Subject: Terrain robot for an outdoor test range

Hello,

We fit out field vehicles, and our customer is a university with an outdoor robotics range. It needs an unmanned, battery-powered six-wheeled terrain robot with a deck on top for a small drone. We expect five a year at about EUR 95,000 each, complete. One-off costs must be recovered within the first ten.

It works from -20 to 50 °C, with drives and power electronics to IP54, for three hours a charge at a mean draw of 1.5 kW. It must reach 2.5 m/s, climb a 30 degree slope, turn on the spot and cross 80 mm kerbs and roots. It carries 70 kg of changing equipment, lashed on an open, flat area of at least 500 x 400 mm. Loaded and level, it needs 120 mm under the belly.

For the trailer and shed, stay within 2.6 m long, 1.7 m wide, 1.9 m high and 500 kg empty. The range stocks the wheels: 560 mm across, 202 mm wide, 12 inch rims, four M12 studs on a 110 mm circle, 60 mm centre bore.

The drone weighs up to 5 kg and needs a flat 550 x 450 mm with nothing standing above it. The vehicle also carries a computer (440 x 341 mm, 63 high), an interface box (284 x 240 mm, 146 high), a satellite receiver (154 x 200 mm, 146 high), a lidar and a forward camera. Two satellite antennas must stand at least 750 mm apart, side by side. Researchers must reach the computer and its wiring without taking anything off.

Students work around it. Keep it below 60 V DC, with emergency stops to ISO 13850 on both sides. A stop must hold it on the slope, and we must be able to tow it when its batteries are dead.

Regards

## Design

## What the slope, the kerb and the turn ask of each wheel

I size at the limits: 500 kg plus 70 kg of payload, so 570 kg, or 932 N a wheel on average.

- **Slope.** 570 x 9.81 x sin 30° = 2.8 kN. At a tyre radius of 0.28 m that is 783 N m. The front wheels go light uphill, so I count four wheels: 196 N m each.
- **Turn on the spot.** The end axles scrub sideways. At friction 0.7 they resist with 0.7 x 5592 x 2/3 x 0.75 m = 1.96 kN m. Six wheels at 0.66 m from the middle then need about 138 N m each. On ground with friction 0.98 it is about 194 N m.
- **Kerb.** I allow 2.5 kN on one wheel, 2.7 times its mean load.

## Six wheels that stay on the ground

| Choice | Taken | Rejected, and why |
|---|---|---|
| Turning | Skid steering | Steered wheels: at 45° a tyre reaches 391 mm from the centre line, through the arm at 455, and four more driven joints cost money |
| Springing | An arm for each wheel | Rigid axles: an 80 mm kerb under the middle wheels lifts an end axle clear |
| Drive | A motor in line with each wheel | Two central motors: the hubs move 122 mm, so every chain must run through an arm pivot, with shafts in the bay that the batteries need |
| Supply | 48 V class | 24 V: six controllers at 45 A draw 270 A, which would become 540 A |
| Body | Welded tube with bolted sheet | Castings or mouldings: their tools would have to be paid off in ten vehicles |

The axles stand 750 mm apart, which leaves 190 mm between tyres. Rear and middle arms trail. The front arms lead, because trailing arms there would put their pivots at 1050 mm, beyond the frame's end at 930. The middle and front pivots then share one post, 75 mm to either side of it.

## Arm, pivot and spring

Each arm puts the hub 305 mm from a pivot that lies 225 mm above the ground. That is as low as the belly allows, and gives traction a short lever on the arm. Lift of 18° and droop of 6° give 90 mm up and 32 mm down at the wheel. The damper closes 43 mm and opens 16 mm, within its 60 mm stroke.

At full lift the wheel's lever is 268 mm and the damper's 118, so the kerb load becomes 2.5 x 268 / 118 = 5.7 kN in the damper. The shock beam carries this 75 mm outside the rail: 5.7 kN x 75 mm / 5660 mm³ = 76 MPa.

The tyre runs 205 mm outboard of the arm, so the kerb also twists it with 513 N m. An open channel would be soft here. Plates, webs and pivot tube are therefore welded into a closed box: 513 N m / (2 x 51 x 36 x 3 mm³) = 47 MPa of shear where the webs close on the pivot tube. The two bushes stand 111 mm apart between centres; the worse one takes about 6.2 kN, or 8.6 MPa on 30 x 24 mm. The beam's S355 yields at 355 MPa, the arm's S235 at 136 in shear; the welds' fatigue life is still to be worked out.

The batteries make the tail heavy, so the springs are 65, 52 and 33 N/mm from rear to front. A bump rubber helps the spring from 9° of lift.

## One drive, six times

| Need at the wheel | Drive gives |
|---|---|
| 196 N m to climb | 5.6 N m x 40 x 0.9 = 200 N m rated |
| Short peaks | 100 A x 0.09 x 40 x 0.9 = 320 N m; the reducer takes 370 |
| 196 N m to hold, four wheels | 8 N m x 40 = 320 N m from the brake |
| 2.5 m/s | 4000 rpm / 40 = 100 rpm, 2.9 m/s |

Motor, two-stage planetary reducer and hub lie in line. The hub turns in two 32008 taper roller bearings, back to back. The tyre's middle plane falls between them, so the vertical load hardly bends the shaft. The brake is spring-applied and works through the gears, where 8 N m is enough.

## Energy low, computers at hand height

Two bought 51.2 V, 50 Ah packs hold 5.1 kWh against the 4.5 kWh asked. They give 300 A together, against 270 A of set limits. They sit low in the rear and are lifted out backwards over the bumper. Six controllers stand on the 6 mm base of a closed, fan-cooled box ahead of them.

Two 12 V batteries feed computers and brakes separately, so a stop leaves the computers running. A two-channel safety relay opens two contactors and drops the brakes. A key switch lifts the brakes for towing, from these batteries or from an outside 24 V socket.

Full or frozen packs cannot take braking energy, so a chopper burns it in a resistor out in free air.

The rack is open at the rear. Computer below and shelf above set its height: the units on the shelf end at 1204 mm, under rails at 1210. The payload lies on the front deck, opposite the batteries. The drone pad stands on a tapered tower, the highest thing on the vehicle, and an outrigger under it holds the side antennas 840 mm apart.

## Made without tooling

At five a year, price and the ten-vehicle limit settle the processes: saw, laser, press brake, lathe and weld.

| Pieces | Material | Process, and what it asks |
|---|---|---|
| Lower frame tubes, pivot cheeks | S355 | Sawn or laser cut, welded; pivot eyes reamed in line afterwards |
| Arms | S235 | Laser, brake, welded; drive seat and bush bore machined last |
| Bumpers, belly, trays, 30 mm frame tubes | S235 | Sawn or laser cut, bent, welded |
| Motor housing, shield, cover, bearing carrier | 6061-T6 | Turned from bar; seats on one axis |
| Hub shaft | 42CrMo4 | Turned, milled, seal land hardened, ground |
| Rotor shaft, pivot pin | Stainless 303 | Turned and ground |
| Drive box, body panels | 5052-H32 | Laser, brake; flat facets only |
| Rack and tower tubes, hatch eyes | 6063-T6 | Sawn, welded |
| Drone pad | Plywood | Routed, painted |
| Shroud and battery flaps | Canvas | Cut flat, folded |

Tyres, rims, dampers, motors, reducers, brakes, bearings, batteries and most electronics are bought. The coil springs and two kinds of circuit board are made for it.

## Cables across moving arms

One 20 mm cable serves each motor. It loops at the pivot, is clipped beside it, and ends in a keyed plug outside the drive box. Battery leads and harness plug in too, so the box comes out closed. Grommets line the ducts through floor, roof and panels.

## Assembly and service

Weld and coat the frame and arms. Build the drives on the bench, then fit arms, coil-overs and drives. The wired drive box slides in over the front bumper. Batteries follow, then the rack with its tower, then nose, side panels, fenders and wheels. A drive comes off its arm by six M8 screws once the wheel is off and its cable unclipped and unplugged.

## Check against the brief

| Target | Verdict |
|---|---|
| EUR 95,000, one-off costs | Not costed; bar, sheet and tube without dies, and one drive used six times, serve it |
| Five a year | Met by the processes chosen |
| -20 to 50 °C, IP54 | To be tested; seals, O-rings and gasket are provided |
| Three hours at 1.5 kW | Met on rated capacity, 3.4 h, until the packs have aged to 88% of it and must be replaced; missed in the cold as drawn: it takes 88% of that capacity, more than these cells give at -20 °C. The packs have heaters that run on the charger, but nothing keeps that warmth in on the range. They still need insulation, which the model doesn't have. Its thickness has to be worked out from how warm they stay for three hours and how hot they get at 50 °C, and both are to be tested |
| 2.5 m/s | Met by the drive, 2.9; near students the scanners asked for below may allow less |
| 30° climb | To be tested; 196 of 200 N m at the mass limit, before rolling resistance, which takes it past the rating, so how long the motors stand that is to be worked out first; and it depends on grip |
| Turn on the spot | To be tested; slow on grippy ground |
| 80 mm kerb | To be tested; the wheels lift 90 mm as drawn, but only about 70 at the loaded nose, so the body must tilt for the rest |
| 70 kg on 500 x 400 mm | Met, 600 mm between lashing eyes, about 460 mm deep clear of the stop button's cable; one deck tie alone would bear the load at 67 MPa, of 235 at yield |
| 120 mm clearance | To be tested; 151 as drawn, about 130 at the loaded nose |
| Size | Met: 2279 x 1522 x 1702 mm, tow rings included |
| 500 kg | Estimate 430 kg; to be weighed |
| Stocked wheels | Met in tyre size, four M12 studs on 110 mm and a 59.9 mm spigot; the wheel seat is drawn 60 mm outside the tyre's middle, an offset that the range must confirm |
| Drone, 5 kg on 550 x 450 mm | Met, 650 x 525 mm, nothing higher |
| Electronics and access | Space met; access to be tested: the computer is open to the rear, but most of its leads enter at its front end, behind the side hatches. Screwed ones would have to come off, so these turn on pins and drop open onto the fenders once two latches are turned by hand. The furthest plug lies 335 mm across and 217 mm back from the 300 x 156 mm opening, 399 mm in all; whether a hand reaches every plug through it is to be tried |
| Antennas 750 mm apart | Met, 840 |
| Below 60 V | Met by the packs, 16 cells x 3.65 V = 58.4 V at the end of a charge; the chopper acts at 58 V, so the contactors must stay open while the packs charge, and peaks in braking are to be tested |
| Stops to ISO 13850 | Buttons on both sides; circuit to be tested |
| Hold on the slope | Brakes met, 320 against 196 N m; grip to be tested |
| Towing when dead | Met, by key switch and outside 24 V: the brakes take 6.3 A of the socket's 16. Not above 2.9 m/s, the motors' 4000 rpm |

I see four weak spots, and all stay open. No sensor looks straight back, and lidar and camera can't trip the safety relay, though students work around the vehicle, so their protection is missed as drawn: nose and tail each need a safety-rated outdoor scanner that does, and speeds ahead, in reverse and in turns to suit the scanners' range and view, still to be worked out. Whether grass, kerbs and slopes set them off as well is to be tested. The model that follows has no such scanners, and it can't be released without them. The open rack leaves its units to their own housings in driving rain; unless the buyer confirms that these keep it out, the rack needs a hinged rear cover. The pad hides part of the sky from the side antennas; how much is to be worked out, and the outrigger made longer if the receiver needs it. With full or frozen packs the resistor's lasting 1.5 kW limits a long 30° descent to about 0.5 m/s, so while the packs refuse charge the controllers must slow to 0.5 m/s themselves as soon as the slope drives the wheels. The model doesn't have that setting yet, and if the buyer needs more speed there, the resistor must grow.

design.py (build123d, millimetres) builds the pieces and their assembly, and ends with product, the parts list, where each made piece names the folder of its shop programs. Its other words: bodies: what moves as one, the first standing still; joins: how the copies of a body hold; joints: a tree, each at 0 in the pose drawn; stops: copies that meet at the end of a range; loops: pins that close a linkage; couples: gears, screws, belts and cables; rolls: how it runs on the floor; springs: their two ends; cables: drawn only; order: each copy with the way it comes from, and how far; show: about six seconds of the product at work; along: threaded on before the wire is fixed; carries: the load of its use; yearly: how many are made in a year; spec: the ratings, loads, sizes and flows of such a product; drives: what moves each axis; tools: tool points with their payload; tolerances: datums, sizes and fits that matter, by piece. Part 1 of 5:

FILE: design.py
"""Six-wheeled skid-steer terrain robot with a drone deck. x to the right, y forward, z up, the middle axle over the origin."""

import functools
import math

from build123d import *


SIDES = (1, -1)  # right, left
PITCH, FINE_PITCH = {3: 0.5, 4: 0.7, 5: 0.8, 6: 1, 8: 1.25, 10: 1.5, 12: 1.75}, 1.5
CLEAR = {3: 3.4, 4: 4.5, 5: 5.5, 6: 6.6, 8: 9, 10: 10.3, 22: 22.3, 25: 25.3, 40: 40.3}
RIVET_NUT_HOLE, LASHING_NUT_HOLE, CLINCH_HOLE, SEAL_WASHER_T, PANEL_NUT_T = 9, 11, {5: 6.4, 6: 8.7}, 1, 5
RIVET_NUT_SINK = {RIVET_NUT_HOLE: 10.2, LASHING_NUT_HOLE: 12.2}

# Wheels
TYRE_D, TYRE_W, LUG_H, LUGS = 560, 202, 12, 28
TRACK, AXLE_PITCH, AXLE_Z = 1320, 750, TYRE_D / 2
BEAD_D, BEAD_W, RIM_D, RIM_W, SPOKES, SPOKE_W, RIM_PAD = 304, 160, 344, 180, 8, 38, 12  # 12 inch rim
STUD_PCD, STUD_SEAT, RIM_PILOT = 110, 12.5, 60  # 4 x 110 wheel pattern

# Lower frame
TUBE, WALL, BEAM_WALL, PIVOT_WALL, STUB_WALL, ALLOY_WALL = 50, 1.5, 2, 2.5, 3, 2
FRAME_X, FRAME_END, KEEL_TOP, RAIL_TOP = 380, 930, 202, 678
RAIL_X, END_Y, MID_POST_Y = FRAME_X - TUBE / 2, FRAME_END - TUBE / 2, AXLE_PITCH / 2
STRUT, STRUT_LEAN = (40, 20, WALL), 32  # from each pivot post up to its shock beam
CROSS_L, POST_L = 2 * (FRAME_X - TUBE), RAIL_TOP - TUBE - KEEL_TOP
BEARER_HOLE_X, BEARER_YS = 295, (0, END_Y)
PAN_T, PAN_SIDE, SPLASH_AT, SPLASH = 1, 24, (-465, 561), (800, 170, 1)
BUMPER, BUMPER_L, BUMPER_Y, BUMPER_Z, CAP_T = 60, 1336, 1100, 358, 2
HORN_L = BUMPER_Y - BUMPER / 2 - FRAME_END
SKID_T, SKID_TOP_X, SKID_HOLE, SKID_PITCH = 2, 392, 45, 190
SKID_RUN, SKID_RISE = BUMPER_Y - FRAME_END, BUMPER_Z - BUMPER / 2 - (KEEL_TOP - TUBE + 6)
RING_X, RING_D, RING_WIRE, RING_PAD = 445, 60, 8, (80, 52, 5)
UPPER, WAIST, WAIST_FRONT = 30, 939, 500
UPPER_X, UPPER_YS = FRAME_X - UPPER / 2, (UPPER / 2 - FRAME_END, -400, 20, WAIST_FRONT - UPPER / 2)
WAIST_MID, WAIST_SCREW_Z = (WAIST_FRONT - FRAME_END) / 2, WAIST - UPPER / 2
FENDER_SCREW_YS = [WAIST_MID + 260 * (k - 2.5) for k in range(6)]
TOP_SCREW_YS = [WAIST_MID + y for y in (-615, -315, 0, 315, 615)]
FLOOR_SCREW_YS, DECK_SCREW_YS = TOP_SCREW_YS[:3], TOP_SCREW_YS[3:]
TIE_YS, LASHING_X = [UPPER_YS[-1] - 200 * k for k in (2, 1, 0)], 310  # the payload is lashed on the front deck, over three ties
LASHINGS = [(s * LASHING_X, y) for y in TIE_YS for s in SIDES]

# Suspension; an arm's sizes run from the hub toward the pivot, and up
ARM_X, ARM_T, ARM_GAP, ARM_HALF, ARM_BACK, END_PLATE_W = 455, 3, 48, 100, 97, 80
PIVOT, EYE = (300, -55), (150, 0)  # the pivot lies as low as the belly allows, so that traction has a short lever on the arm
BUMP, DROOP = 18, 6  # degrees: 122 of wheel travel
CUSHION = 9  # degrees of lift at which the damper meets its bump rubber, which it squeezes from there to full bump
TAB_L, TAB_PITCH = 30, 120
CHEEK_T, CHEEK_REACH, STUB_H, STUB_L = 5, MID_POST_Y - PIVOT[0], 80, 140
PIN_D, PIN_BORE, PIVOT_BOLT, PIVOT_WASHER_T = 30, 16.2, (16, 180), 3
BUSH_OD, BUSH_L, BUSH_WALL, BUSH_FLANGE, PIVOT_TUBE_D, PIVOT_PLAY = 34, 26, 2, 42, 42, 0.6  # ISO 3547 flanged bush
PIVOT_TUBE_L, PIN_SEAT = STUB_L - 2 * BUSH_WALL - PIVOT_PLAY, PIN_D - 0.04
BEAM_L, EAR_T, EAR_DROP, EYE_W, EYE_D, SLEEVE_D = 1110, 5, 30, 24, 28, 16
EAR_GAP = EYE_W + 1
SHOCK_L = RAIL_TOP - EAR_DROP - AXLE_Z - EYE[1]
SPRING_D, SPRING_L, SPRING_SEAT, SPRING_SPIGOT, SPRING_COILS = 68, 200, 125, 45, 10
SPRINGS = {"Rear": (10.5, 221), "Middle": (10, 219), "Front": (9, 222)}  # wire and free length: 65, 52 and 33 N/mm, and 1370, 990 and 720 N, so that the heavier tail stands level
CLIP_X, CLIP_DROP, CLIP_RISE, CLIP_ZS = FRAME_X - TUBE, 22, 13, (250, 250, 300)  # the motor cables are held beside the rear, middle and front pivots
DAMPER_D, DAMPER_L, DAMPER_BORE, ROD_D, ROD_L, PISTON_L = 40, 170, 32, 14, SPRING_SEAT + 105, 12

# Wheel drive, all: z runs outward from the face that seats on the arm
DRIVE_X, DRIVE_D, DRIVE_FLANGE_D, DRIVE_FLANGE_T, DRIVE_PCD, DRIVE_SCREWS = 495, 146, 186, 10, 168, 6
HUB_FLANGE_T, HUB_FLANGE_D, HUB_LOBE_R = DRIVE_X - ARM_X - ARM_GAP / 2 - ARM_T, 162, 10
HUB_TUBE_D, HUB_TUBE_L = 152, ARM_GAP + 2 * ARM_T + 3
STATOR_D, STATOR_BORE, STACK_L, STACK_END, WINDING_H, ROTOR_BORE, AIR_GAP = 115, 87, 36, 46, 6.5, 72, 0.6
STATOR_SEAT, FIN_ROOT, FIN_GAP, FIN_ZS = STATOR_D + 0.05, 126, 5, (20, 28, 36, 44)
SHIELD_FACE, SHIELD_BACK, SHIELD_PCD, COVER_SEAT, COVER_BORE, COVER_FLOOR, COVER_END = -12, -24, 125, -4, 138, -95, -104
GROOVE_Z, GROOVE_W, GROOVE_D, O_RING_CORD = -9.4, 2.7, 135, 2
FACE_GROOVE_D, FACE_GROOVE_DEPTH = 108, 1.5
BALL_BORE, BALL_OD, BALL_W, BALL_ZS, LIP_D = 20, 42, 12, (-21, 55), 36  # bearing 6004
BALL_SEAT = BALL_BORE + 0.008  # the middle of k6
BRAKE_D, BRAKE_L, BRAKE_PCD, BRAKE_BORE, BRAKE_FLANGE, BRAKE_DISC, BRAKE_HUB = 103, 49.8, 90, 19, 7, 7, 30
SHAFT_END, SUN_BORE, SUN_END, MAGNET_D, MAGNET_T = COVER_FLOOR + 4.5, 16, 92, 6, 2.5
BRAKE_KEY, SUN_KEY = (6, 14, 3.5, -41), (5, 16, 3, 81)  # DIN 6885: width, length, depth in the shaft, place
LIGHTENING_D, LIGHTENING_PCD = 20, 47
RATIO, REDUCER_Z, REDUCER_L, REDUCER_PILOT, REDUCER_PCD, REDUCER_SCREWS = 40, 69, 62, 100, 130, 8
REDUCER_SPIGOT, DRIVE_SPIGOT, COVER_SPIGOT, SHIELD_SPIGOT = REDUCER_PILOT - 0.04, DRIVE_D - 0.2, COVER_BORE - 0.05, STATOR_SEAT - 0.03
ROTOR_SEAT, SUN_SEAT = ROTOR_BORE - 0.04, SUN_BORE - 0.02
CARRIER_Z, CARRIER_FLANGE_T, CARRIER_D, CARRIER_END = REDUCER_Z + REDUCER_L, 16, 88, 210
TAPER_BORE, TAPER_OD, TAPER_T, CUP_W, CUP_ZS = 40, 68, 19, 14.5, (162, 180)  # bearing 32008, back to back
CUP_SEAT = TAPER_OD - 0.07  # tight enough for a warm aluminium carrier
CONE_SEAT = TAPER_BORE + 0.01  # the middle of k6, since the cones turn under their load
SEAL_BORE, SEAL_OD, SEAL_W, SEAL_Z = 50, 72, 8, 209
HUB_FACE, HUB_T, HUB_D, SCALLOP_R, SCALLOP_AT, HUB_BORE, HUB_BORE_END = 225, 13, 138, 50, 90, 22, 152
HUB_THREAD_ZS, HUB_RELIEF, HUB_NUT_T, TAB_WASHER_T, TAB_SLOT = (131, 141), 2.5, 9, 1.25, (6, 18, 3, 137)  # DIN 981 nut KM8 and DIN 5406 washer MB8
SPLINE_TEETH, SPLINE_BORE, SPLINE_D, SPLINE_W, SPLINE_ZS = 6, 28, 34, 7, (99, 119)  # ISO 14 straight-sided spline 6 x 28 x 34, centred on its flanks
SPLINE_TIP, SPLINE_TOOTH = SPLINE_D - 0.4, SPLINE_W - 0.06
SPLINE_ROOT, SPLINE_CORNER = 24, 3  # the gaps go deeper than the standard's, so that their round corners clear the hub
SHIELD_ANGLES, TIE_ANGLES, STUD_ANGLES = (30, 150, 270), (0, 120, 240), (45, 135, 225, 315)
DRIVE_ANGLES = [360 / DRIVE_SCREWS * k for k in range(DRIVE_SCREWS)]
REDUCER_ANGLES = [360 / REDUCER_SCREWS * (k + 0.5) for k in range(REDUCER_SCREWS)]
MOTOR_CABLE, GLAND_D, GLAND_R, GLAND_H = 20, 32, 46, 31
LEAD_PCD, LEAD_HOLE, LEAD_ANGLES = 109, 8, (72, 84, 96, 108)  # three phases and the thermistor, each through a hole of its own
BOARD_T, ENCODER_D, ENCODER_PCD = 1.6, 54, 44

# Battery bay and drive box
PACK_W, PACK_L, PACK_H, PACK_X, PACK_Y, PACK_Z, PACK_FOOT, PACK_FOOT_T = 213, 540, 215, 126, -700, 280, 25, 4
PACK_HOLES, PACK_POSTS = [(x, -PACK_FOOT / 2) for x in (-70, 70)], [(x, 25) for x in (-80, 88)]
PACK_SIGNAL, PACK_SIGNAL_H = (-58, 25), 20
PLUG, PLUG_TONGUE, PLUG_AT = (68, 32, 78), (60, 24, 14), (8, 25)
TRAY_T, TRAY_X, TRAY_FRONT, TRAY_WINDOW = 2, 245, -100, (140, 220)
HOOK_FOOT, HOOK_LIP, HOOK_FLARE, HOOK_PLAY = 20, 34, 20, 0.5
BOX_X, BOX_YS, BOX_BASE_T, BOX_T, BOX_H, BOX_LIP, GASKET_T, GASKET_GAP = 220, (-20, 880), 6, 2, 120, 25, 3, 2
BOX_FLOOR, BOX_L, BOX_MID = KEEL_TOP + BOX_BASE_T, BOX_YS[1] - BOX_YS[0], sum(BOX_YS) / 2
LID_INSET, SIDE_NUTS, END_NUTS = 15, [120 * (k - 3.5) for k in range(8)], (-68, 68)
LID_SCREWS = [(s * (BOX_X - LID_INSET), BOX_MID + y) for s in SIDES for y in SIDE_NUTS] + [(x, y) for y in (BOX_YS[0] + LID_INSET, BOX_YS[1] - LID_INSET) for x in END_NUTS]
CONTROLLER_X, CONTROLLER_YS, CONTROLLER_HOLES, CONTROLLER_STUD, TERMINAL_H, STUD_H = 105, (300, 455, 610), (70, 136), 30, 36, 72
POWER_CONNECTOR, SMALL_CONNECTOR = (40, 38, 72, 21), (25, 25, 50, 15)  # thread, the plug's distance from the wall, its length and its cable bore
SOCKET_TAIL, SOCKET_NOSE, COUPLING_L, PLUG_FLOOR = 12, 19, 14, 30
MOTOR_SOCKETS, CHOPPER_SOCKET_Y = ((34, -1), (690, -1), (98, 1)), 810  # each wheel's socket, and the way that it faces
ENTRY_XS, ENTRY_H = [56 * (k - 3) for k in range(7)], 66  # trunk, two minus leads, two plus leads, tow line, data
FUSE_AT, FUSE_HOLES, CONTACTOR_ATS, CONTACTOR_HOLES = (40, 95), 116, ((115, 125), (115, 187)), 68
BUS_X, BUS_Y, BUS_END, BUS_HOLES = 25, CONTROLLER_YS[1], 220, 494
CHARGER_AT, CHARGER, REGULATOR_AT, REGULATOR = (-92, 152), (150, 96, 42), (-92, 55), (110, 70, 30)  # pitch of the screws, width, height
SAFETY_RELAY_AT, SAFETY_RELAY = (-50, 795), (118, 112, 45)
CHARGER_FUSE_AT, PRECHARGE_FUSE_AT, SERVICE_FUSE_AT, SMALL_FUSE_HOLES, SMALL_FUSE_H = (6, 110), (115, 32), (290, -685), 84, 30
RESISTOR_AT, RESISTOR_HOLES, RESISTOR_FOOT = (115, 72), ((-19.85, -10.7), (19.85, 10.7)), 2.5
STOP_BOARD, STOP_BOARD_CORNER, STOP_BOARD_AT, STANDOFF_H = (160, 90), 3, (110, 790), 10
STOP_BOARD_HOLES = [(x, y) for x in (-75, 0, 75) for y in (-40, 40)]
STOP_BOARD_PLUGS = {"24 V in": (-62, -29), "Safety relay": (-36, 29), "Contactors": (-66, 29), "Tow line": (54, -29), "Controllers": (-30, -29), "Brakes": (8, 29), "Fan": (-72, 8)}
VENT_YS, VENT_D, VENT_HOLES, VENT_HOOD = (745, 130), 120, (140, 140), (190, 190, 68)  # the fan blows in at the front, and the air leaves at the rear
CHOPPER, CHOPPER_X, CHOPPER_HOLES, CHOPPER_FOOT = (110, 410, 52), -BOX_X - POWER_CONNECTOR[1], 80, 3
AUX_W, AUX_L, AUX_H, AUX_X, AUX_Y, AUX_TRAY_T = 226, 220, 185, 118, -750, 3
AUX_Z, AUX_TRAY_YS, AUX_TRAY_X = RAIL_TOP + AUX_TRAY_T, (-895, -625), 345
RETAINER, RETAINER_L, RETAINER_HOLES, HOLD_DOWN_X, FLAP_DROP, CLOTH_T = 25, 430, 360, 246, 76, 1
RETAINER_Y, RETAINER_GAUGE, FLAP_SCREWS = AUX_Y - AUX_L / 2, 11, [(s * AUX_X + x, 0) for s in SIDES for x in (-70, 70)]
SHELF_HOOK, SHELF_HOOK_AT = (32, 34, 40), (284, -872)
SWITCH_PANEL, SWITCH_PANEL_AT, SWITCH_ZS, SWITCH_D, SWITCH_NECK = (76, 25, 175), (303, -800), (140, 85, 35), 22, 12
MAIN_SWITCH, TOW_SWITCH, TOW_SOCKET = (52, 45), (36, 45), (30, 30)

# Rack
RACK_TUBE, RACK_X, RACK_FRONT, RACK_TOP, FLOOR_T, ROOF_T, PANEL_T = 30, 345, -20, 1240, 4, 3, 2
FLOOR_Z, ROOF_Z, RACK_L, RACK_MID = WAIST + FLOOR_T, RACK_TOP + ROOF_T, FRAME_END + RACK_FRONT, (RACK_FRONT - FRAME_END) / 2
RACK_RAIL_X, RACK_RAIL_Z = RACK_X - RACK_TUBE / 2, RACK_TOP - RACK_TUBE / 2
RACK_YS = (RACK_TUBE / 2 - FRAME_END, RACK_MID, RACK_FRONT - RACK_TUBE / 2)
PANEL_SCREW_YS = [RACK_MID + 425 * k for k in (-1, 0, 1)]
COMPUTER, COMPUTER_AT, COMPUTER_HOLES, BUFFER_H = (424, 330, 58), (-12, -760), (380, 240), 15
SHELF, SHELF_AT, SHELF_Z, SHELF_POSTS, SHELF_POST_D = (554, 330, 5), (0, -745), 1058, (510, 270), 16
SHELF_POST_L = SHELF_Z - SHELF[2] - FLOOR_Z
INTERFACE, INTERFACE_AT, INTERFACE_HOLES = (284, 240, 146), (-85, -760), (240, 180)
RECEIVER, RECEIVER_AT, RECEIVER_HOLES = (154, 200, 146), (140, -780), (110, 150)
IMU_AT, IMU_HOLES, RADIO_AT, RADIO_HOLES = (0, -150), 40, (0, -700), 120
DUCT_D, FLOOR_DUCTS, ROOF_DUCT = 40, ((-270, -540), (270, -540)), (0, -540)
FLOOR_WINDOW, FLOOR_WINDOW_AT, COMPUTER_WINDOW = (250, 240), (170, -320), (300, 200)
RESET_AT, RESET, RESET_HOLE_XS = (296, 1211), (68, 52, 36), (274, 302)
BEACON_AT, BEACON_D, BEACON_HOLES = (215, -892), 53, [(x, 10) for x in (-16, 16)]
BEACON_DUCT, SMALL_DUCT_D = (BEACON_AT[0], BEACON_AT[1] + 4), 12
LIGHT_AT, LIGHT_D, LIGHT_TIER, LIGHT_POLE, LIGHT_Z, LIGHT_BRACKET_T = (-336, -912), 43, 35, 18, 1290, 4
LIGHT_BOLTS = [(LIGHT_AT[1] + y, 1266) for y in (-16, 16)]
STOP, STOP_BASE, STOP_H, STOP_HEAD, STOP_HOLES = 68, 27, 53, 28, ((-20, -27), (20, 27))
LEFT_STOP_AT, RIGHT_STOP_AT = (-830, 212), (436, 30, 1058)
STOP_BRACKET_T, STOP_BRACKET_BOLTS = 5, ((305, 1030), (305, 1090))

# Side panels, fenders and nose
PANEL_X, PANEL_KNEE, PANEL_NECK = FRAME_X + PANEL_T, 955, RACK_TOP - RACK_TUBE
PANEL_TOP_X, CREST_Z = RACK_X + PANEL_T, LIGHT_Z - 2 * LIGHT_BRACKET_T
HATCH_Y, HATCH_V, HATCH, HATCH_RISE, HATCH_LATCHES, LATCH_HOLE = -228, 129, (400, 246), 20, ((-165, 113), (165, 113)), 8
HATCH_LOW, HINGE_AT, HINGE_BORE, HINGE_D, HINGE_L = -117, (174.5, -121, 5), 5.1, 10, 24  # the hatch's lower edge, and the eyes that it turns on
FENDER_X, FENDER_TOP, FENDER_OUT, FENDER_LOW, FENDER_LIP = PANEL_X + PANEL_T, 905, 664, 660, 40
TAIL_Y, TAIL_TIP_Y, TAIL_FOOT = -1065, -975, (-995, 600)
PROW_Y, PROW_KNEE, PROW_TIP_Y = 510, (900, 768), 985
HOOD_X, HOOD_TOP, HOOD_LOW, HOOD_TOP_L, HOOD_BASE_L = 758, 765, 670, 250, 400
STAY_X, STAY_W, STAY_T, STAY_BOLT_X = 545, 30, 3, 456
NOSE_KNEE, NOSE_LOW, LIDAR_Y, CAMERA_Z, CAMERA_HOLES = 690, 480, 720, 560, 100
PERCH_X, PERCH_YS, PERCH_FLANGE, PERCH_BOLT_YS, DECK_DUCT_Y = 115, (570, 780), 24, (590, 760), 532  # the scanner stands ahead of the payload and far from the rack
LIDAR_THREAD, LIDAR_PINS, LIDAR_PIN_D = (6.35, 1.27, 7.1), 88.9, 4  # the scanner's 1/4-20 thread (diameter, pitch, depth) and its two dowel holes

# Tower
BAR, FOOT, FOOT_HOLES = 25, (70, 80, 8), ((-17, 3), (-17, 27))
LEG_FOOT_X, LEG_TOP_X, LEG_FOOT_Z, CROWN_Z, EAVE_Z = 318, 200, ROOF_Z + FOOT[2], 1655, 1553
REAR_LEG_Y, FRONT_LEG_YS, CROWN_YS = BAR / 2 - FRAME_END, (-35, -305), (-580, -280)
FOOT_X, FOOT_YS = 303, (FOOT[1] / 2 - FRAME_END, RACK_FRONT - FOOT[1] / 2)
OUTRIGGER_Y, OUTRIGGER_Z, OUTRIGGER, BRACE_Z = -480, 1530, (880, 50, 10), 1305
CROWN_CROSS_YS, GUSSET = (OUTRIGGER_Y, FRONT_LEG_YS[1]), ((-60, 6), (-6, -70), (150, -70), (150, 6))
STRAP, STRAP_PITCH, FLAT_ANTENNA, FLAT_ANTENNA_HOLES, FLAT_ANTENNA_FOOT = (424, 40, 4), 200, (434, 396, 12), 300, 6
PAD, PAD_Y, PAD_HOLES, PAD_BEARER_L, PAD_CORNER, PAD_COUNTERSINK = (650, 525, 9), -252, (300, 400), 470, 6, 13.6
ANTENNA_X, ANTENNA_D, ANTENNA_STEM, ANTENNA_THREAD, CASE_THREAD = 420, 128, 58, 20, 15
MAST_T, MAST_TOP, MAST_HALF, MAST_WING, MAST_SPLAY, MAST_REACH, MAST_BOLT_X = 4, 1500, (50, 42), (60, 26), 55, 98, 33
MAST_FOOT, MAST_FOOT_Y, MAST_FOOT_SCREWS = (184, 140, 8), -920, ((-60, -870), (60, -870))
CURTAIN_LOW, CURTAIN_R, CURTAIN_STUD_XS, CURTAIN_STUD_ZS, STUD_PILOT = 1256, 10, (-120, 120), (1300, 1485), 3.3
WEBBING_W, WEBBING_ZS, WEBBING_END = 28, (1552, 1544, 1535, 1526, 1520, 1512), (-400, 1478)  # its upper edge at each fold of the side curtain


# ---------------------------------------------------------------- shared features

UP = (Align.CENTER, Align.CENTER, Align.MIN)
X, Y, Z = Vector(1, 0, 0), Vector(0, 1, 0), Vector(0, 0, 1)


def at(origin, z=Z, x=None):
    """The place at origin whose own z, and x if given, point those ways."""
    return Location(Plane(origin, x_dir=x, z_dir=z))


def around(pcd, angles):
    """Points on a pitch circle."""
    return [(pcd / 2 * math.cos(math.radians(a)), pcd / 2 * math.sin(math.radians(a))) for a in angles]


def grid(pitches, centre=(0, 0)):
    """Four points at the corners of a rectangle."""
    return [(centre[0] + i * pitches[0] / 2, centre[1] + j * pitches[1] / 2) for i in (-1, 1) for j in (-1, 1)]


def level(points, z):
    return [(x, y, z) for x, y in points]


def tapped(d, depth):
    """A blind thread at the present places, with its core hole three pitches deeper."""
    Hole(d / 2, depth)
    Hole((d - PITCH[d]) / 2, depth + 3 * PITCH[d])


def tube_section(w, h, wall, plane=Plane.XY):
    with BuildSketch(plane) as section:
        RectangleRounded(w, h, 2 * wall)
        RectangleRounded(w - 2 * wall, h - 2 * wall, wall, mode=Mode.SUBTRACT)
    return section.sketch


def wall_hole(d, wall):
    """A rivet nut's hole is countersunk, so that its head lies flush."""
    if d in RIVET_NUT_SINK:
        CounterSinkHole(d / 2, RIVET_NUT_SINK[d] / 2, wall + 2, 90)
    else:
        Hole(d / 2, wall + 2)


def tube(w, h, wall, length, hole=None, places=()):
    """Hollow section along z about its middle, with holes in its +x wall."""
    with BuildPart() as piece:
        extrude(tube_section(w, h, wall), amount=length / 2, both=True)
        for z in places:
            with Locations(at((w / 2, 0, z), X)):
                wall_hole(hole, wall)
    return piece.part


def mitred(length, start, end, hole=None, places=(), section=(BAR, BAR, ALLOY_WALL)):
    """Tube along z about its middle, its ends cut square to the normals start and end."""
    with BuildPart() as piece:
        add(tube(*section, length + 2 * BAR, hole, places))
        split(bisect_by=Plane((0, 0, -length / 2), z_dir=start), keep=Keep.TOP)
        split(bisect_by=Plane((0, 0, length / 2), z_dir=end), keep=Keep.BOTTOM)
    return piece.part


def corners(profile):
    """A turned outline of (diameter, z) or (diameter, z, chamfer) as plain (radius, z) points."""
    plain, points = [Vector(p[0] / 2, p[1]) for p in profile], []
    for k, p in enumerate(profile):
        near = (plain[k - 1], plain[(k + 1) % len(plain)])
        points += [plain[k] + (q - plain[k]).normalized() * p[2] for q in near] if len(p) > 2 else [plain[k]]
    return [(round(p.X, 4), round(p.Y, 4)) for p in points]


def half_section(profile):
    with BuildSketch(Plane.XZ) as section:
        Polygon(*corners(profile), align=None)
    return section.sketch


def turned(profile):
    with BuildPart() as piece:
        revolve(half_section(profile), Axis.Z)
    return piece.part


def ring(bore, outside, low, high, edge=0.3):
    return turned([(bore, low, edge), (outside, low, edge), (outside, high, edge), (bore, high, edge)])


def folded(t, r, inward, *facets):
    """Sheet of thickness t, bent at inside radius r where two facets share an edge. The facets are its sharp outer skin; the first one's metal lies toward inward."""
    rings = [[Vector(p) for p in facet] for facet in facets]
    edges = lambda points: list(zip(points, points[1:] + points[:1]))
    normal = lambda points: sum((a.cross(b) for a, b in edges(points)), Vector()).normalized()
    shared = lambda a, b: [(k, m) for k, (p, q) in enumerate(edges(a)) for m, (u, v) in enumerate(edges(b)) if (p - v).length + (q - u).length < 1e-6]
    if normal(rings[0]).dot(inward) > 0:
        rings[0].reverse()
    bends, setback = [], {}
    for j in range(1, len(rings)):
        if not any(shared(a, rings[j]) for a in rings[:j]):
            rings[j].reverse()
        i, (k, m) = next((i, found[0]) for i in range(j) if (found := shared(rings[i], rings[j])))
        p, q = edges(rings[i])[k]
        along, n, n_next = (q - p).normalized(), normal(rings[i]), normal(rings[j])
        convex, angle = n.cross(n_next).dot(along) > 0, n.get_angle(n_next)
        setback[i, k] = setback[j, m] = (r + t * convex) * math.tan(math.radians(angle / 2))
        bends.append((i, k, j, m, along, n, convex, angle))
    flats = []
    for i, points in enumerate(rings):
        ways = [(q - p).normalized() for p, q in edges(points)]
        turn = [ways[k - 1].cross(ways[k]).dot(normal(points)) for k in range(len(points))]
        flats.append([p + (ways[k - 1] * setback.get((i, k), 0) * -1 + ways[k] * setback.get((i, (k - 1) % len(points)), 0)) / turn[k] for k, p in enumerate(points)])
    solids = [Solid.extrude(Face(Wire.make_polygon(flat)), normal(points) * -t) for flat, points in zip(flats, rings)]
    for i, k, j, m, along, n, convex, angle in bends:
        (p, q), (u, v) = edges(flats[i])[k], edges(flats[j])[m]
        a, b = p + along * max(0, (v - p).dot(along)), q + along * min(0, (u - q).dot(along))
        axis = Axis(a - n * (r + t), along) if convex else Axis(a + n * r, -along)
        solids.append(Solid.revolve(Face(Wire.make_polygon([a, b, b - n * t, a - n * t])), angle, axis))
    return solids[0].fuse(*solids[1:]).clean()


def strip(path, width):
    """The facets of a strip that follows path in x and y, and is so wide along z."""
    return [[(*p, -width / 2), (*q, -width / 2), (*q, width / 2), (*p, width / 2)] for p, q in zip(path, path[1:])]


def plate(size, radius, *holes):
    """A flat rectangle on z = 0 about its middle; holes are (diameter, points)."""
    with BuildPart() as piece:
        with BuildSketch():
            RectangleRounded(size[0], size[1], radius)
            for d, points in holes:
                with Locations(*points):
                    Circle(d / 2, mode=Mode.SUBTRACT)
        extrude(amount=size[2])
    return piece.part


def windows(size, places):
    """Openings with round corners through a sheet at those places."""
    for place in places:
        with BuildSketch(Plane(place)) as opening:
            RectangleRounded(*size, 30)
        extrude(opening.sketch, amount=5, both=True, mode=Mode.SUBTRACT)


def moved(points, centre):
    """Points as a piece that stands at centre sees them."""
    return [(x - centre[0], y - centre[1]) for x, y in points]


def pair(pitch, centre=(0, 0), way=X):
    return [(centre[0] + s * way.X * pitch / 2, centre[1] + s * way.Y * pitch / 2) for s in (-1, 1)]


# ---------------------------------------------------------------- lower frame

def make_frame_rail():
    return tube(TUBE, TUBE, WALL, 2 * FRAME_END)


def make_frame_post():
    return tube(TUBE, TUBE, WALL, POST_L)


def make_cross_tube():
    return tube(TUBE, TUBE, WALL, CROSS_L)


def make_pivot_post():
    return tube(TUBE, TUBE, PIVOT_WALL, POST_L)


def make_pivot_tie():
    return tube(TUBE, TUBE, PIVOT_WALL, CROSS_L)


STRUT_RUN, STRUT_WAY = MID_POST_Y - TUBE / 2 - EYE[0], Z.rotate(Axis.X, -STRUT_LEAN)
STRUT_L, STRUT_ENDS = STRUT_RUN / STRUT_WAY.Y, (X.cross(STRUT_WAY), STRUT_WAY)


def make_frame_strut():
    return mitred(STRUT_L, *STRUT_ENDS, section=STRUT)


def make_bearer_tube():
    return tube(TUBE, TUBE, BEAM_WALL, CROSS_L, RIVET_NUT_HOLE, (-BEARER_HOLE_X, BEARER_HOLE_X))


def make_shock_beam():
    return tube(TUBE, TUBE, BEAM_WALL, BEAM_L)


def make_bumper_horn():
    return tube(TUBE, TUBE, WALL, HORN_L)


def make_bumper():
    return tube(BUMPER, BUMPER, WALL, BUMPER_L - 2 * CAP_T)


def make_bumper_cap():
    return plate((BUMPER - WALL, BUMPER - WALL, CAP_T), 3, (5, [(0, -22)]))  # the hole vents and drains the tube


def tube_cap(size, wall):
    """Welded flush into a tube's mouth; the hole vents and drains it."""
    bore = size - 2 * wall - 0.2
    return plate((bore, bore, CAP_T), wall, (3, [(0, 4 - bore / 2)]))


def make_rail_cap():
    return tube_cap(TUBE, WALL)


def make_rail_plug():
    """Its ribs are a little larger than the tube's bore."""
    bore = TUBE - 2 * WALL
    with BuildPart() as plug:
        with Locations((0, 0, -14)):
            add(plate((bore - 2, bore - 2, 14), WALL))
            Box(bore - 6, bore - 6, 14, align=UP, mode=Mode.SUBTRACT)
        with BuildSketch(*[Plane.XY.offset(z) for z in (-12, -8, -4)]):
            RectangleRounded(bore + 0.08, bore + 0.08, WALL)
            Rectangle(bore - 4, bore - 4, mode=Mode.SUBTRACT)
        extrude(amount=2)
        add(plate((TUBE, TUBE, 3), 2 * WALL))
    return plug.part


def make_beam_cap():
    return tube_cap(TUBE, BEAM_WALL)


def make_waist_cap():
    return tube_cap(UPPER, BEAM_WALL)


def make_rack_cap():
    return tube_cap(RACK_TUBE, ALLOY_WALL)


def make_tower_cap():
    return tube_cap(BAR, ALLOY_WALL)


def make_upper_post():
    return tube(UPPER, UPPER, WALL, WAIST - UPPER - RAIL_TOP)


def make_waist_tie():
    return tube(UPPER, UPPER, BEAM_WALL, 2 * (FRAME_X - UPPER), LASHING_NUT_HOLE, (-LASHING_X, LASHING_X))


def make_waist_rail():
    with BuildPart() as rail:
        add(tube(UPPER, UPPER, BEAM_WALL, WAIST_FRONT + FRAME_END, RIVET_NUT_HOLE, [y - WAIST_MID for y in FENDER_SCREW_YS]))
        with Locations(*[at((0, UPPER / 2, y - WAIST_MID), Y) for y in TOP_SCREW_YS]):
            wall_hole(RIVET_NUT_HOLE, BEAM_WALL)
    return rail.part


def make_belly_pan():
    """Two meet under the middle bearer."""
    half = FRAME_X + PAN_T
    with BuildPart() as pan:
        add(folded(PAN_T, 2, X, *strip([(-half, PAN_SIDE), (-half, 0), (half, 0), (half, PAN_SIDE)], FRAME_END - 1)))
        with Locations(*[at((x, 0, z), Y) for x in (-300, 300) for z in (-225, 225)]):
            Hole(6, 2 * PAN_T)  # drains
    return pan.part


def make_splash_plate():
    return plate(SPLASH, 6)  # it keeps the wheels' spray off the packs' terminals


def make_skid_plate():
    """Its y runs up the slope from the keel to the bumper."""
    length = math.hypot(SKID_RUN, SKID_RISE)
    with BuildPart() as skid:
        with BuildSketch():
            Polygon((-FRAME_X, 0), (FRAME_X, 0), (SKID_TOP_X, length), (-SKID_TOP_X, length), align=None)
            with Locations((0, 0.66 * length)), GridLocations(SKID_PITCH, 0, 3, 1):
                Circle(SKID_HOLE / 2, mode=Mode.SUBTRACT)
            with Locations((0, 0.47 * length)), GridLocations(SKID_PITCH, 0, 3, 1):
                SlotOverall(52, 9, mode=Mode.SUBTRACT)
        extrude(amount=SKID_T)
    return skid.part


def make_ring_pad():
    """It takes a tow ring's pull to the bumper's corners."""
    return plate(RING_PAD, 6)


def make_tow_ring():
    with BuildPart() as loop:
        with Locations((0, -RING_D / 2, RING_WIRE / 2 + 0.3)):
            Torus(RING_D / 2, RING_WIRE / 2)
    return loop.part


def make_tow_ring_clip():
    with BuildPart() as clip:
        Box(26, 36, RING_WIRE + 6, align=UP)
        fillet(clip.edges().filter_by(Axis.X).group_by(Axis.Z)[-1], 10)
        with Locations((0, -1.5, 0)):
            Box(26, RING_WIRE + 4, RING_WIRE + 1, align=UP, mode=Mode.SUBTRACT)
    return clip.part


def cheek(ways):
    """A pivot cheek about the stub's middle, with an eye for a bolt each of those ways."""
    half, nose = STUB_H / 2 + 8, CHEEK_REACH + 32
    ends = [[(35, -half), (nose, -24), (nose, 24), (35, half)] if way in ways else [(33, -half), (33, half)] for way in (1, -1)]
    with BuildPart() as piece:
        with BuildSketch() as outline:
            Polygon(*ends[0], *[(-x, -y) for x, y in ends[1]], align=None)
            fillet(outline.vertices(), 12)
            with Locations(*[(way * CHEEK_REACH, 0) for way in ways]):
                Circle(PIN_BORE / 2, mode=Mode.SUBTRACT)
            Circle(4, mode=Mode.SUBTRACT)  # vents the stub
        extrude(amount=CHEEK_T / 2, both=True)
    return piece.part


def make_pivot_cheek():
    return cheek((1,))


def make_twin_pivot_cheek():
    return cheek((1, -1))


def make_pivot_stub():
    """The cheeks are welded on a gauge 0.3 longer than the pin, and drawn here as the bolt closes them"""
    return tube(TUBE, STUB_H, STUB_WALL, STUB_L)


def make_shock_ear():
    """Ears and arm plates are welded on gauges 0.3 longer than the eye sleeves, and drawn here as the bolts close them"""
    with BuildPart() as ear:
        with BuildSketch() as outline:
            Polygon((-21, EAR_DROP), (-17, -17), (17, -17), (21, EAR_DROP), align=None)
            fillet(outline.vertices().group_by(Axis.Y)[0], 14)
            Circle(CLEAR[10] / 2, mode=Mode.SUBTRACT)
        extrude(amount=EAR_T / 2, both=True)
    return ear.part


def slope_x(z):
    """How far out the fender's sloping skin lies at that height."""
    return FENDER_X + (FENDER_TOP - z) * (FENDER_OUT - FENDER_X) / (FENDER_TOP - FENDER_LOW)


SLOPE_DOWN = Vector(FENDER_OUT - FENDER_X, 0, FENDER_LOW - FENDER_TOP).normalized()
SLOPE_OUT = SLOPE_DOWN.cross(Y)


def under_slope(x):
    """The point on the fender's underside at that x."""
    start = Vector(FENDER_X, 0, FENDER_TOP) - SLOPE_OUT * PANEL_T
    return start + SLOPE_DOWN * ((x - start.X) / SLOPE_DOWN.X)


def make_fender_stay():
    """Its origin is the heel, on the shock beam."""
    knee, tip, bolt = ((p.X - STAY_X, p.Z - RAIL_TOP - TUBE) for p in map(under_slope, (STAY_X, STAY_BOLT_X - 12, STAY_BOLT_X)))
    with BuildPart() as stay:
        add(folded(STAY_T, STAY_T, Y, *strip([(-25, 0), (0, 0), knee, tip], STAY_W)))
        with Locations(at(bolt, (SLOPE_OUT.X, SLOPE_OUT.Z, 0))):
            Hole(CLEAR[6] / 2, 2 * STAY_T)
    return stay.part


PACK_SCREWS = [(s * PACK_X + x, PACK_Y + y) for s in SIDES for x, y in PACK_HOLES]
TRAY_Y = (TRAY_FRONT - FRAME_END + 10) / 2


def make_pack_tray():
    """An upturned channel, its top on y = 0; its z runs rearward."""
    drop = KEEL_TOP - PACK_Z
    with BuildPart() as tray:
        add(folded(TRAY_T, TRAY_T, X, *strip([(-TRAY_X, drop), (-TRAY_X, 0), (TRAY_X, 0), (TRAY_X, drop)], 2 * (TRAY_FRONT - TRAY_Y))))
        with Locations(*[at((x, 0, TRAY_Y - y), Y) for x, y in PACK_SCREWS]):
            Hole(CLINCH_HOLE[6] / 2, 2 * TRAY_T)
        windows(TRAY_WINDOW, [at((s * PACK_X, 0, TRAY_Y - PACK_Y - y), Y, X) for s in SIDES for y in (140, 400)])
    return tray.part


def make_tray_rib():
    """It carries the packs' inner edges to the cross tubes."""
    return plate((2 * (TRAY_FRONT - TRAY_Y), PACK_Z - TRAY_T - KEEL_TOP, TRAY_T), 3, (40, [(130 * k, 0) for k in (-2, -1, 0, 2)]))


def make_pack_hook():
    """The packs' front feet slide freely under its flared lip, and their rear screws clamp them"""
    with BuildPart() as hook:
        add(folded(TRAY_T, TRAY_T, Y, *strip([(HOOK_FOOT, 0), (0, 0), *around(2 * HOOK_LIP, [180 - HOOK_FLARE])], 2 * TRAY_X - 40)))
    return hook.part


RETAINER_SCREWS, HOLD_DOWN_RODS = pair(RETAINER_HOLES, (0, RETAINER_Y - RETAINER_GAUGE)), pair(2 * HOLD_DOWN_X, (0, AUX_Y))
AUX_TRAY_AT, SERVICE_FUSE_SCREWS = (0, sum(AUX_TRAY_YS) / 2), pair(SMALL_FUSE_HOLES, SERVICE_FUSE_AT, Y)


def make_battery_shelf():
    size = (2 * AUX_TRAY_X, AUX_TRAY_YS[1] - AUX_TRAY_YS[0], AUX_TRAY_T)
    holes = ((CLINCH_HOLE[6], RETAINER_SCREWS), (CLINCH_HOLE[5], SERVICE_FUSE_SCREWS), (CLEAR[6], HOLD_DOWN_RODS), (190, pair(2 * AUX_X, (0, AUX_Y))))
    return plate(size, 6, *[(d, moved(points, AUX_TRAY_AT)) for d, points in holes])


def make_shelf_hook():
    """Its y is up, and its lip turns toward +x."""
    lip, h, w = SHELF_HOOK
    with BuildPart() as hook:
        add(folded(AUX_TRAY_T, AUX_TRAY_T, X, *strip([(0, 0), (0, h), (lip, h)], w)))
    return hook.part


def make_switch_panel():
    """A channel that stands on the battery shelf, its face on y = 0."""
    w, depth, h = SWITCH_PANEL
    with BuildPart() as panel:
        add(folded(PANEL_T, PANEL_T, X, *strip([(-w / 2, depth), (-w / 2, 0), (w / 2, 0), (w / 2, depth)], h)))
        with Locations(*[at((0, 0, z - h / 2), Y) for z in SWITCH_ZS]):
            Hole(CLEAR[SWITCH_D] / 2, 2 * PANEL_T)
    return panel.part


# ---------------------------------------------------------------- swing arm and coil-over

def make_arm_plate():
    nose, half = PIVOT[0] + 32, 32
    with BuildPart() as side:
        with BuildSketch() as outline:
            Polygon((-ARM_BACK, -ARM_HALF), (EYE[0], -ARM_HALF), (nose, PIVOT[1] - half), (nose, PIVOT[1] + half), (EYE[0] + 25, EYE[1] + 24), (60, ARM_HALF), (-ARM_BACK, ARM_HALF), align=None)
            fillet([v for v in outline.vertices() if v.X > 0], 28)
            with Locations((-ARM_BACK, 0)), GridLocations(0, TAB_PITCH, 1, 2):
                Rectangle(2 * ARM_T, TAB_L)
            Circle(HUB_TUBE_D / 2 + 0.2, mode=Mode.SUBTRACT)
            with Locations(*around(DRIVE_PCD, DRIVE_ANGLES)):
                Circle(CLEAR[8] / 2, mode=Mode.SUBTRACT)
            with Locations(PIVOT):
                Circle(PIVOT_TUBE_D / 2 + 0.2, mode=Mode.SUBTRACT)
            with Locations(EYE):
                Circle(CLEAR[10] / 2, mode=Mode.SUBTRACT)
        extrude(amount=ARM_T / 2, both=True)
    return side.part


def make_arm_end_plate():
    with BuildPart() as end:
        with BuildSketch():
            RectangleRounded(END_PLATE_W, 2 * ARM_HALF + 10, 6)
            with GridLocations(ARM_GAP + ARM_T, TAB_PITCH, 2, 2):
                Rectangle(ARM_T + 0.3, TAB_L + 0.3, mode=Mode.SUBTRACT)
            with Locations((0, -88)):
                SlotOverall(34, 6, mode=Mode.SUBTRACT)  # drain
        extrude(amount=ARM_T)
    return end.part


def on_pivot_tube(angle):
    (x, y), = around(PIVOT_TUBE_D, [angle])
    return PIVOT[0] + x, PIVOT[1] + y


def make_arm_top_web():
    """It dips under the damper's eye."""
    _, dip = on_pivot_tube(130)
    with BuildPart() as web:
        add(folded(ARM_T, ARM_T, Y, *strip([(-ARM_BACK, ARM_HALF - 8), (56, ARM_HALF - 8), (EYE[0] - 24, dip), on_pivot_tube(130)], ARM_GAP)))
        with Locations(at((EYE[0], dip, 0), Y)):
            Hole(4, 2 * ARM_T)  # drain
    return web.part


def make_arm_bottom_web():
    with BuildPart() as web:
        add(folded(ARM_T, ARM_T, -Y, *strip([(-ARM_BACK, 8 - ARM_HALF), (EYE[0], 8 - ARM_HALF), on_pivot_tube(235)], ARM_GAP)))
    return web.part


def hub_flange_blank(bore, spare):
    """A ring with a lobe for each screw, spare thicker than it ends."""
    with BuildPart() as blank:
        with BuildSketch(Plane.XY.offset(-HUB_FLANGE_T)) as outline:
            Circle(HUB_FLANGE_D / 2)
            with PolarLocations(DRIVE_PCD / 2, DRIVE_SCREWS):
                Circle(HUB_LOBE_R)
            fillet([v for v in outline.vertices() if math.hypot(v.X, v.Y) < DRIVE_PCD / 2], 6)
            Circle(bore / 2, mode=Mode.SUBTRACT)
        extrude(amount=HUB_FLANGE_T + spare)
    return blank.part


def make_hub_flange():
    """The drive's seat: faced, bored and tapped once the arm is welded."""
    with BuildPart() as flange:
        add(hub_flange_blank(DRIVE_D, 0))
        chamfer(flange.faces().sort_by(Axis.Z)[-1].inner_wires()[0].edges(), 0.5)
        with Locations(*around(DRIVE_PCD, DRIVE_ANGLES)):
            Hole(4)
    return flange.part


def make_hub_tube():
    with BuildPart() as piece:
        Cylinder(HUB_TUBE_D / 2, HUB_TUBE_L)
        Hole(HUB_TUBE_D / 2 - WALL)
    return piece.part


PIVOT_TUBE = [(BUSH_OD, -PIVOT_TUBE_L / 2, BUSH_WALL), (PIVOT_TUBE_D, -PIVOT_TUBE_L / 2, 0.5), (PIVOT_TUBE_D, PIVOT_TUBE_L / 2, 0.5), (BUSH_OD, PIVOT_TUBE_L / 2, BUSH_WALL)]


def make_pivot_tube():
    """Both plates and both webs are welded to it. Its chamfers clear the bend under the bushes' flanges"""
    return turned(PIVOT_TUBE)


PIVOT_PIN = [(PIN_BORE, -STUB_L / 2, 0.5), (PIN_SEAT, -STUB_L / 2, 0.5), (PIN_SEAT, STUB_L / 2, 0.5), (PIN_BORE, STUB_L / 2, 0.5)]


def make_pivot_pin():
    """Hollow. Its bolt, tightened to 150 N m, clamps it between the cheeks with 50 kN, 120 MPa on its ends, and the arm keeps its end play."""
    return turned(PIVOT_PIN)


def make_pivot_bush():
    return turned([(PIN_D, BUSH_WALL - BUSH_L), (BUSH_OD, BUSH_WALL - BUSH_L, 0.4), (BUSH_OD, 0), (BUSH_FLANGE, 0), (BUSH_FLANGE, BUSH_WALL), (PIN_D, BUSH_WALL, 1)])


def shock_stroke(angle):
    """How far the damper closes when the arm lifts by that angle."""
    eye = Vector(PIVOT) + (Vector(EYE) - Vector(PIVOT)).rotate(Axis.Z, -angle)
    return SHOCK_L - (Vector(EYE[0], EYE[1] + SHOCK_L) - eye).length


def damper_eye(z):
    with Locations(at((0, 0, z), X)):
        Cylinder(EYE_D / 2, EYE_W)
        Cylinder(SLEEVE_D / 2 + 0.03, EYE_W, mode=Mode.SUBTRACT)


def make_damper_body():
    """All parts of the coil-over but the spring and the upper sleeve have their origin in the lower eye, at ride height."""
    nose, floor = SHOCK_L - DAMPER_L, ROD_L + shock_stroke(-DROOP)
    with BuildPart() as body:
        revolve(half_section([(ROD_D + 0.1, nose), (DAMPER_D, nose, 2), (DAMPER_D, SHOCK_L - 21, 2), (18, SHOCK_L - 21), (18, SHOCK_L - 10), (0, SHOCK_L - 10), (0, SHOCK_L - 28),
                              (DAMPER_BORE, SHOCK_L - 28), (DAMPER_BORE, floor), (ROD_D + 0.1, floor)]), Axis.Z)
        damper_eye(SHOCK_L)
    return body.part


def make_damper_rod():
    with BuildPart() as rod:
        revolve(half_section([(0, 10), (18, 10), (18, SPRING_SEAT - 12), (SPRING_D - 4, SPRING_SEAT - 4), (SPRING_D, SPRING_SEAT - 3), (SPRING_D, SPRING_SEAT), (SPRING_SPIGOT, SPRING_SEAT), (SPRING_SPIGOT, SPRING_SEAT + 4), (ROD_D, SPRING_SEAT + 4),
                              (ROD_D, ROD_L), (DAMPER_BORE - 0.1, ROD_L), (DAMPER_BORE - 0.1, ROD_L + PISTON_L), (0, ROD_L + PISTON_L)]), Axis.Z)
        damper_eye(0)
    return rod.part


def make_bump_rubber():
    top = SHOCK_L - DAMPER_L - shock_stroke(CUSHION)
    return turned([(ROD_D, SPRING_SEAT + 4), (38, SPRING_SEAT + 4, 2), (28, top, 2), (ROD_D, top)])


def make_preload_collar():
    seat = SPRING_SEAT + SPRING_L
    with BuildPart() as collar:
        revolve(half_section([(DAMPER_D, seat - 4), (SPRING_SPIGOT, seat - 4, 1), (SPRING_SPIGOT, seat), (SPRING_D, seat), (SPRING_D, seat + 8, 1), (DAMPER_D, seat + 8)]), Axis.Z)
        with Locations((0, 0, seat + 3)), PolarLocations(SPRING_D / 2, 6):
            Box(8, 7, 5, align=UP, mode=Mode.SUBTRACT)
    return collar.part


def make_lock_collar():
    seat = SPRING_SEAT + SPRING_L + 8
    with BuildPart() as collar:
        add(ring(DAMPER_D, SPRING_D - 10, seat, seat + 6))
        with Locations((0, 0, seat)), PolarLocations(SPRING_D / 2 - 5, 6):
            Box(8, 7, 6, align=UP, mode=Mode.SUBTRACT)
    return collar.part


def make_weld_stud():
    return turned([(0, 0), (6, 0), (6, 12, 0.6), (0, 12)])


def make_cable_clip():
    """Its tab lies on z = 0 about the stud, and the cable runs along y"""
    with BuildPart() as clip:
        with Locations((4 - CLIP_DROP / 2, 0, 0)):
            Box(CLIP_DROP + 8, 15, 2, align=UP)
        Hole(CLEAR[6] / 2)
        with Locations(at((-CLIP_DROP, 0, CLIP_RISE), Y)):
            Cylinder(CLIP_RISE - 0.1, 15)
            Cylinder(MOTOR_CABLE / 2 + 0.1, 15, mode=Mode.SUBTRACT)
    return clip.part


def make_lower_eye_sleeve():
    half, neck = ARM_GAP / 2, EAR_GAP / 2
    return turned([(10.1, -half), (22, -half), (22, -neck), (SLEEVE_D, -neck), (SLEEVE_D, neck), (22, neck), (22, half), (10.1, half)])


def make_upper_eye_sleeve():
    return ring(10.1, SLEEVE_D, -EAR_GAP / 2, EAR_GAP / 2)


def coil_spring(axle):
    with BuildPart() as spring:
        Cylinder(SPRING_D / 2, SPRING_L, align=UP)
        Cylinder(SPRING_D / 2 - SPRINGS[axle][0], SPRING_L, align=UP, mode=Mode.SUBTRACT)
    return spring.part


# ---------------------------------------------------------------- wheel drive

BALL_TOP = BALL_ZS[1] + BALL_W
MOTOR_HOUSING = [(STATOR_SEAT, SHIELD_FACE, 0.5), (COVER_SPIGOT, SHIELD_FACE, 0.8), (COVER_SPIGOT, GROOVE_Z), (GROOVE_D, GROOVE_Z), (GROOVE_D, GROOVE_Z + GROOVE_W), (COVER_SPIGOT, GROOVE_Z + GROOVE_W),
                 (COVER_SPIGOT, COVER_SEAT), (DRIVE_SPIGOT, COVER_SEAT, 0.5), (DRIVE_SPIGOT, 0), (DRIVE_FLANGE_D, 0, 0.5), (DRIVE_FLANGE_D, DRIVE_FLANGE_T, 0.5), (DRIVE_D, DRIVE_FLANGE_T),
                 *[p for z in FIN_ZS for p in ((DRIVE_D, z), (FIN_ROOT, z), (FIN_ROOT, z + FIN_GAP), (DRIVE_D, z + FIN_GAP))], (DRIVE_D, REDUCER_Z, 0.5),
                 (REDUCER_SPIGOT, REDUCER_Z), (REDUCER_SPIGOT, REDUCER_Z + 3, 0.5), (LIP_D, REDUCER_Z + 3), (LIP_D, BALL_TOP), (BALL_OD, BALL_TOP), (BALL_OD, BALL_ZS[1], 0.5),
                 (STATOR_D - 3.5, BALL_ZS[1]), (STATOR_D - 3.5, STACK_END), (STATOR_SEAT, STACK_END)]

SHIELD_THREAD, REDUCER_THREAD = 10, 14


def face_groove(low):
    """For the O-ring against a face of the reducer."""
    inside, outside, high = FACE_GROOVE_D, FACE_GROOVE_D + 2 * GROOVE_W, low + FACE_GROOVE_DEPTH
    return half_section([(inside, low), (outside, low), (outside, high), (inside, high)])


def make_motor_housing():
    with BuildPart() as housing:
        revolve(half_section(MOTOR_HOUSING), Axis.Z)
        revolve(face_groove(REDUCER_Z - FACE_GROOVE_DEPTH), Axis.Z, mode=Mode.SUBTRACT)
        with Locations(*level(around(DRIVE_PCD, DRIVE_ANGLES), DRIVE_FLANGE_T)):
            Hole(CLEAR[8] / 2, DRIVE_FLANGE_T)
        with Locations(*level(around(REDUCER_PCD, REDUCER_ANGLES), REDUCER_Z)):
            tapped(6, REDUCER_THREAD)
        with Locations(*level(around(SHIELD_PCD, SHIELD_ANGLES), SHIELD_FACE)):
            tapped(5, SHIELD_THREAD)
    return housing.part


END_SHIELD = [(LIP_D, SHIELD_BACK), (COVER_BORE - 2, SHIELD_BACK, 0.5), (COVER_BORE - 2, SHIELD_FACE, 0.5), (SHIELD_SPIGOT, SHIELD_FACE), (SHIELD_SPIGOT, SHIELD_FACE + 4, 0.5),
              (BALL_OD, SHIELD_FACE + 4, 0.5), (BALL_OD, BALL_ZS[0] - 1), (LIP_D, BALL_ZS[0] - 1)]


def make_end_shield():
    with BuildPart() as shield:
        revolve(half_section(END_SHIELD), Axis.Z)
        with Locations(*around(SHIELD_PCD, SHIELD_ANGLES)):
            Hole(CLEAR[5] / 2)
        with Locations(*around(SHIELD_PCD, TIE_ANGLES), *around(BRAKE_PCD, SHIELD_ANGLES)):
            Hole(2.5)
        with Locations(*around(LEAD_PCD, LEAD_ANGLES)):
            Hole(LEAD_HOLE / 2)
    return shield.part


BRAKE_COVER = [(0, COVER_END), (DRIVE_D - 1, COVER_END, 2), (DRIVE_D - 1, COVER_SEAT, 0.3), (COVER_BORE, COVER_SEAT, 1), (COVER_BORE, COVER_FLOOR), (LIP_D, COVER_FLOOR), (LIP_D, COVER_FLOOR - 2), (0, COVER_FLOOR - 2)]
ENCODER_THREAD = 5


def make_brake_cover():
    with BuildPart() as cover:
        revolve(half_section(BRAKE_COVER), Axis.Z)
        with Locations(*level(around(SHIELD_PCD, TIE_ANGLES), COVER_END)):
            Hole(CLEAR[5] / 2, 10)
        with Locations((0, GLAND_R, COVER_END)):
            Hole(GLAND_D / 2, 10)  # M32 x 1.5 for the gland
        with Locations(*level(around(ENCODER_PCD, SHIELD_ANGLES), COVER_FLOOR)):
            tapped(3, ENCODER_THREAD)
    return cover.part


ROTOR_Z = STACK_END - STACK_L - 2
ROTOR_SHAFT = [(0, SHAFT_END + MAGNET_T), (MAGNET_D + 0.05, SHAFT_END + MAGNET_T), (MAGNET_D + 0.05, SHAFT_END), (BRAKE_BORE, SHAFT_END, 0.8), (BRAKE_BORE, BALL_ZS[0] - 2), (BALL_SEAT, BALL_ZS[0] - 1), (BALL_SEAT, BALL_ZS[0] + BALL_W),
               (25, BALL_ZS[0] + BALL_W, 0.3), (25, ROTOR_Z - 3), (78, ROTOR_Z - 3, 0.5), (78, ROTOR_Z, 0.3), (ROTOR_SEAT, ROTOR_Z), (ROTOR_SEAT, STACK_END + 2, 0.8), (25, STACK_END + 2), (25, BALL_ZS[1], 0.3),
               (BALL_SEAT, BALL_ZS[1]), (BALL_SEAT, BALL_TOP + 1, 0.5), (SUN_SEAT, BALL_TOP + 1), (SUN_SEAT, SUN_END, 0.8), (0, SUN_END)]
KEYS = ((BRAKE_KEY, BRAKE_BORE), (SUN_KEY, SUN_BORE))


def key_seat(key, bore):
    return at((0, bore / 2 - key[2], key[3]), Y, Z)


def make_rotor_shaft():
    with BuildPart() as shaft:
        revolve(half_section(ROTOR_SHAFT), Axis.Z)
        with PolarLocations(LIGHTENING_PCD / 2, 6):
            Hole(LIGHTENING_D / 2)
        for key, bore in KEYS:
            with BuildSketch(Plane(key_seat(key, bore))):
                SlotOverall(key[1], key[0])
            extrude(amount=key[2] + 1, mode=Mode.SUBTRACT)
    return shaft.part


def parallel_key(key):
    with BuildPart() as piece:
        with BuildSketch():
            SlotOverall(key[1], key[0])
        extrude(amount=key[0])
        chamfer(piece.edges().filter_by(Plane.XY), 0.3)
    return piece.part


BEARING_CARRIER = [(SEAL_OD, CARRIER_Z - 3, 0.5), (REDUCER_SPIGOT, CARRIER_Z - 3, 0.5), (REDUCER_SPIGOT, CARRIER_Z), (DRIVE_D, CARRIER_Z, 0.5), (DRIVE_D, CARRIER_Z + CARRIER_FLANGE_T, 1),
                   (CARRIER_D, CARRIER_Z + CARRIER_FLANGE_T, 4), (CARRIER_D, CARRIER_END, 1), (SEAL_OD, CARRIER_END, 0.8), (SEAL_OD, CUP_ZS[1] + 16), (CUP_SEAT, CUP_ZS[1] + 16, 0.8), (CUP_SEAT, CUP_ZS[1]),
                   (62, CUP_ZS[1]), (62, CUP_ZS[0]), (CUP_SEAT, CUP_ZS[0]), (CUP_SEAT, CUP_ZS[0] - 16, 0.8), (SEAL_OD, CUP_ZS[0] - 16)]


def make_bearing_carrier():
    with BuildPart() as carrier:
        revolve(half_section(BEARING_CARRIER), Axis.Z)
        revolve(face_groove(CARRIER_Z), Axis.Z, mode=Mode.SUBTRACT)
        with Locations(*level(around(REDUCER_PCD, REDUCER_ANGLES), CARRIER_Z)):
            Hole(CLEAR[6] / 2)
    return carrier.part


def spline_section(root, width, reach):
    """A core of diameter root with straight teeth, which are cut off at the diameter reach."""
    with BuildSketch() as section:
        Circle(root / 2)
        with PolarLocations(0, SPLINE_TEETH, 180 / SPLINE_TEETH):
            Rectangle(reach, width, align=(Align.MIN, Align.CENTER))
        Circle(reach / 2, mode=Mode.INTERSECT)
    return section.sketch


CONE_BACK = CUP_ZS[1] + TAPER_T
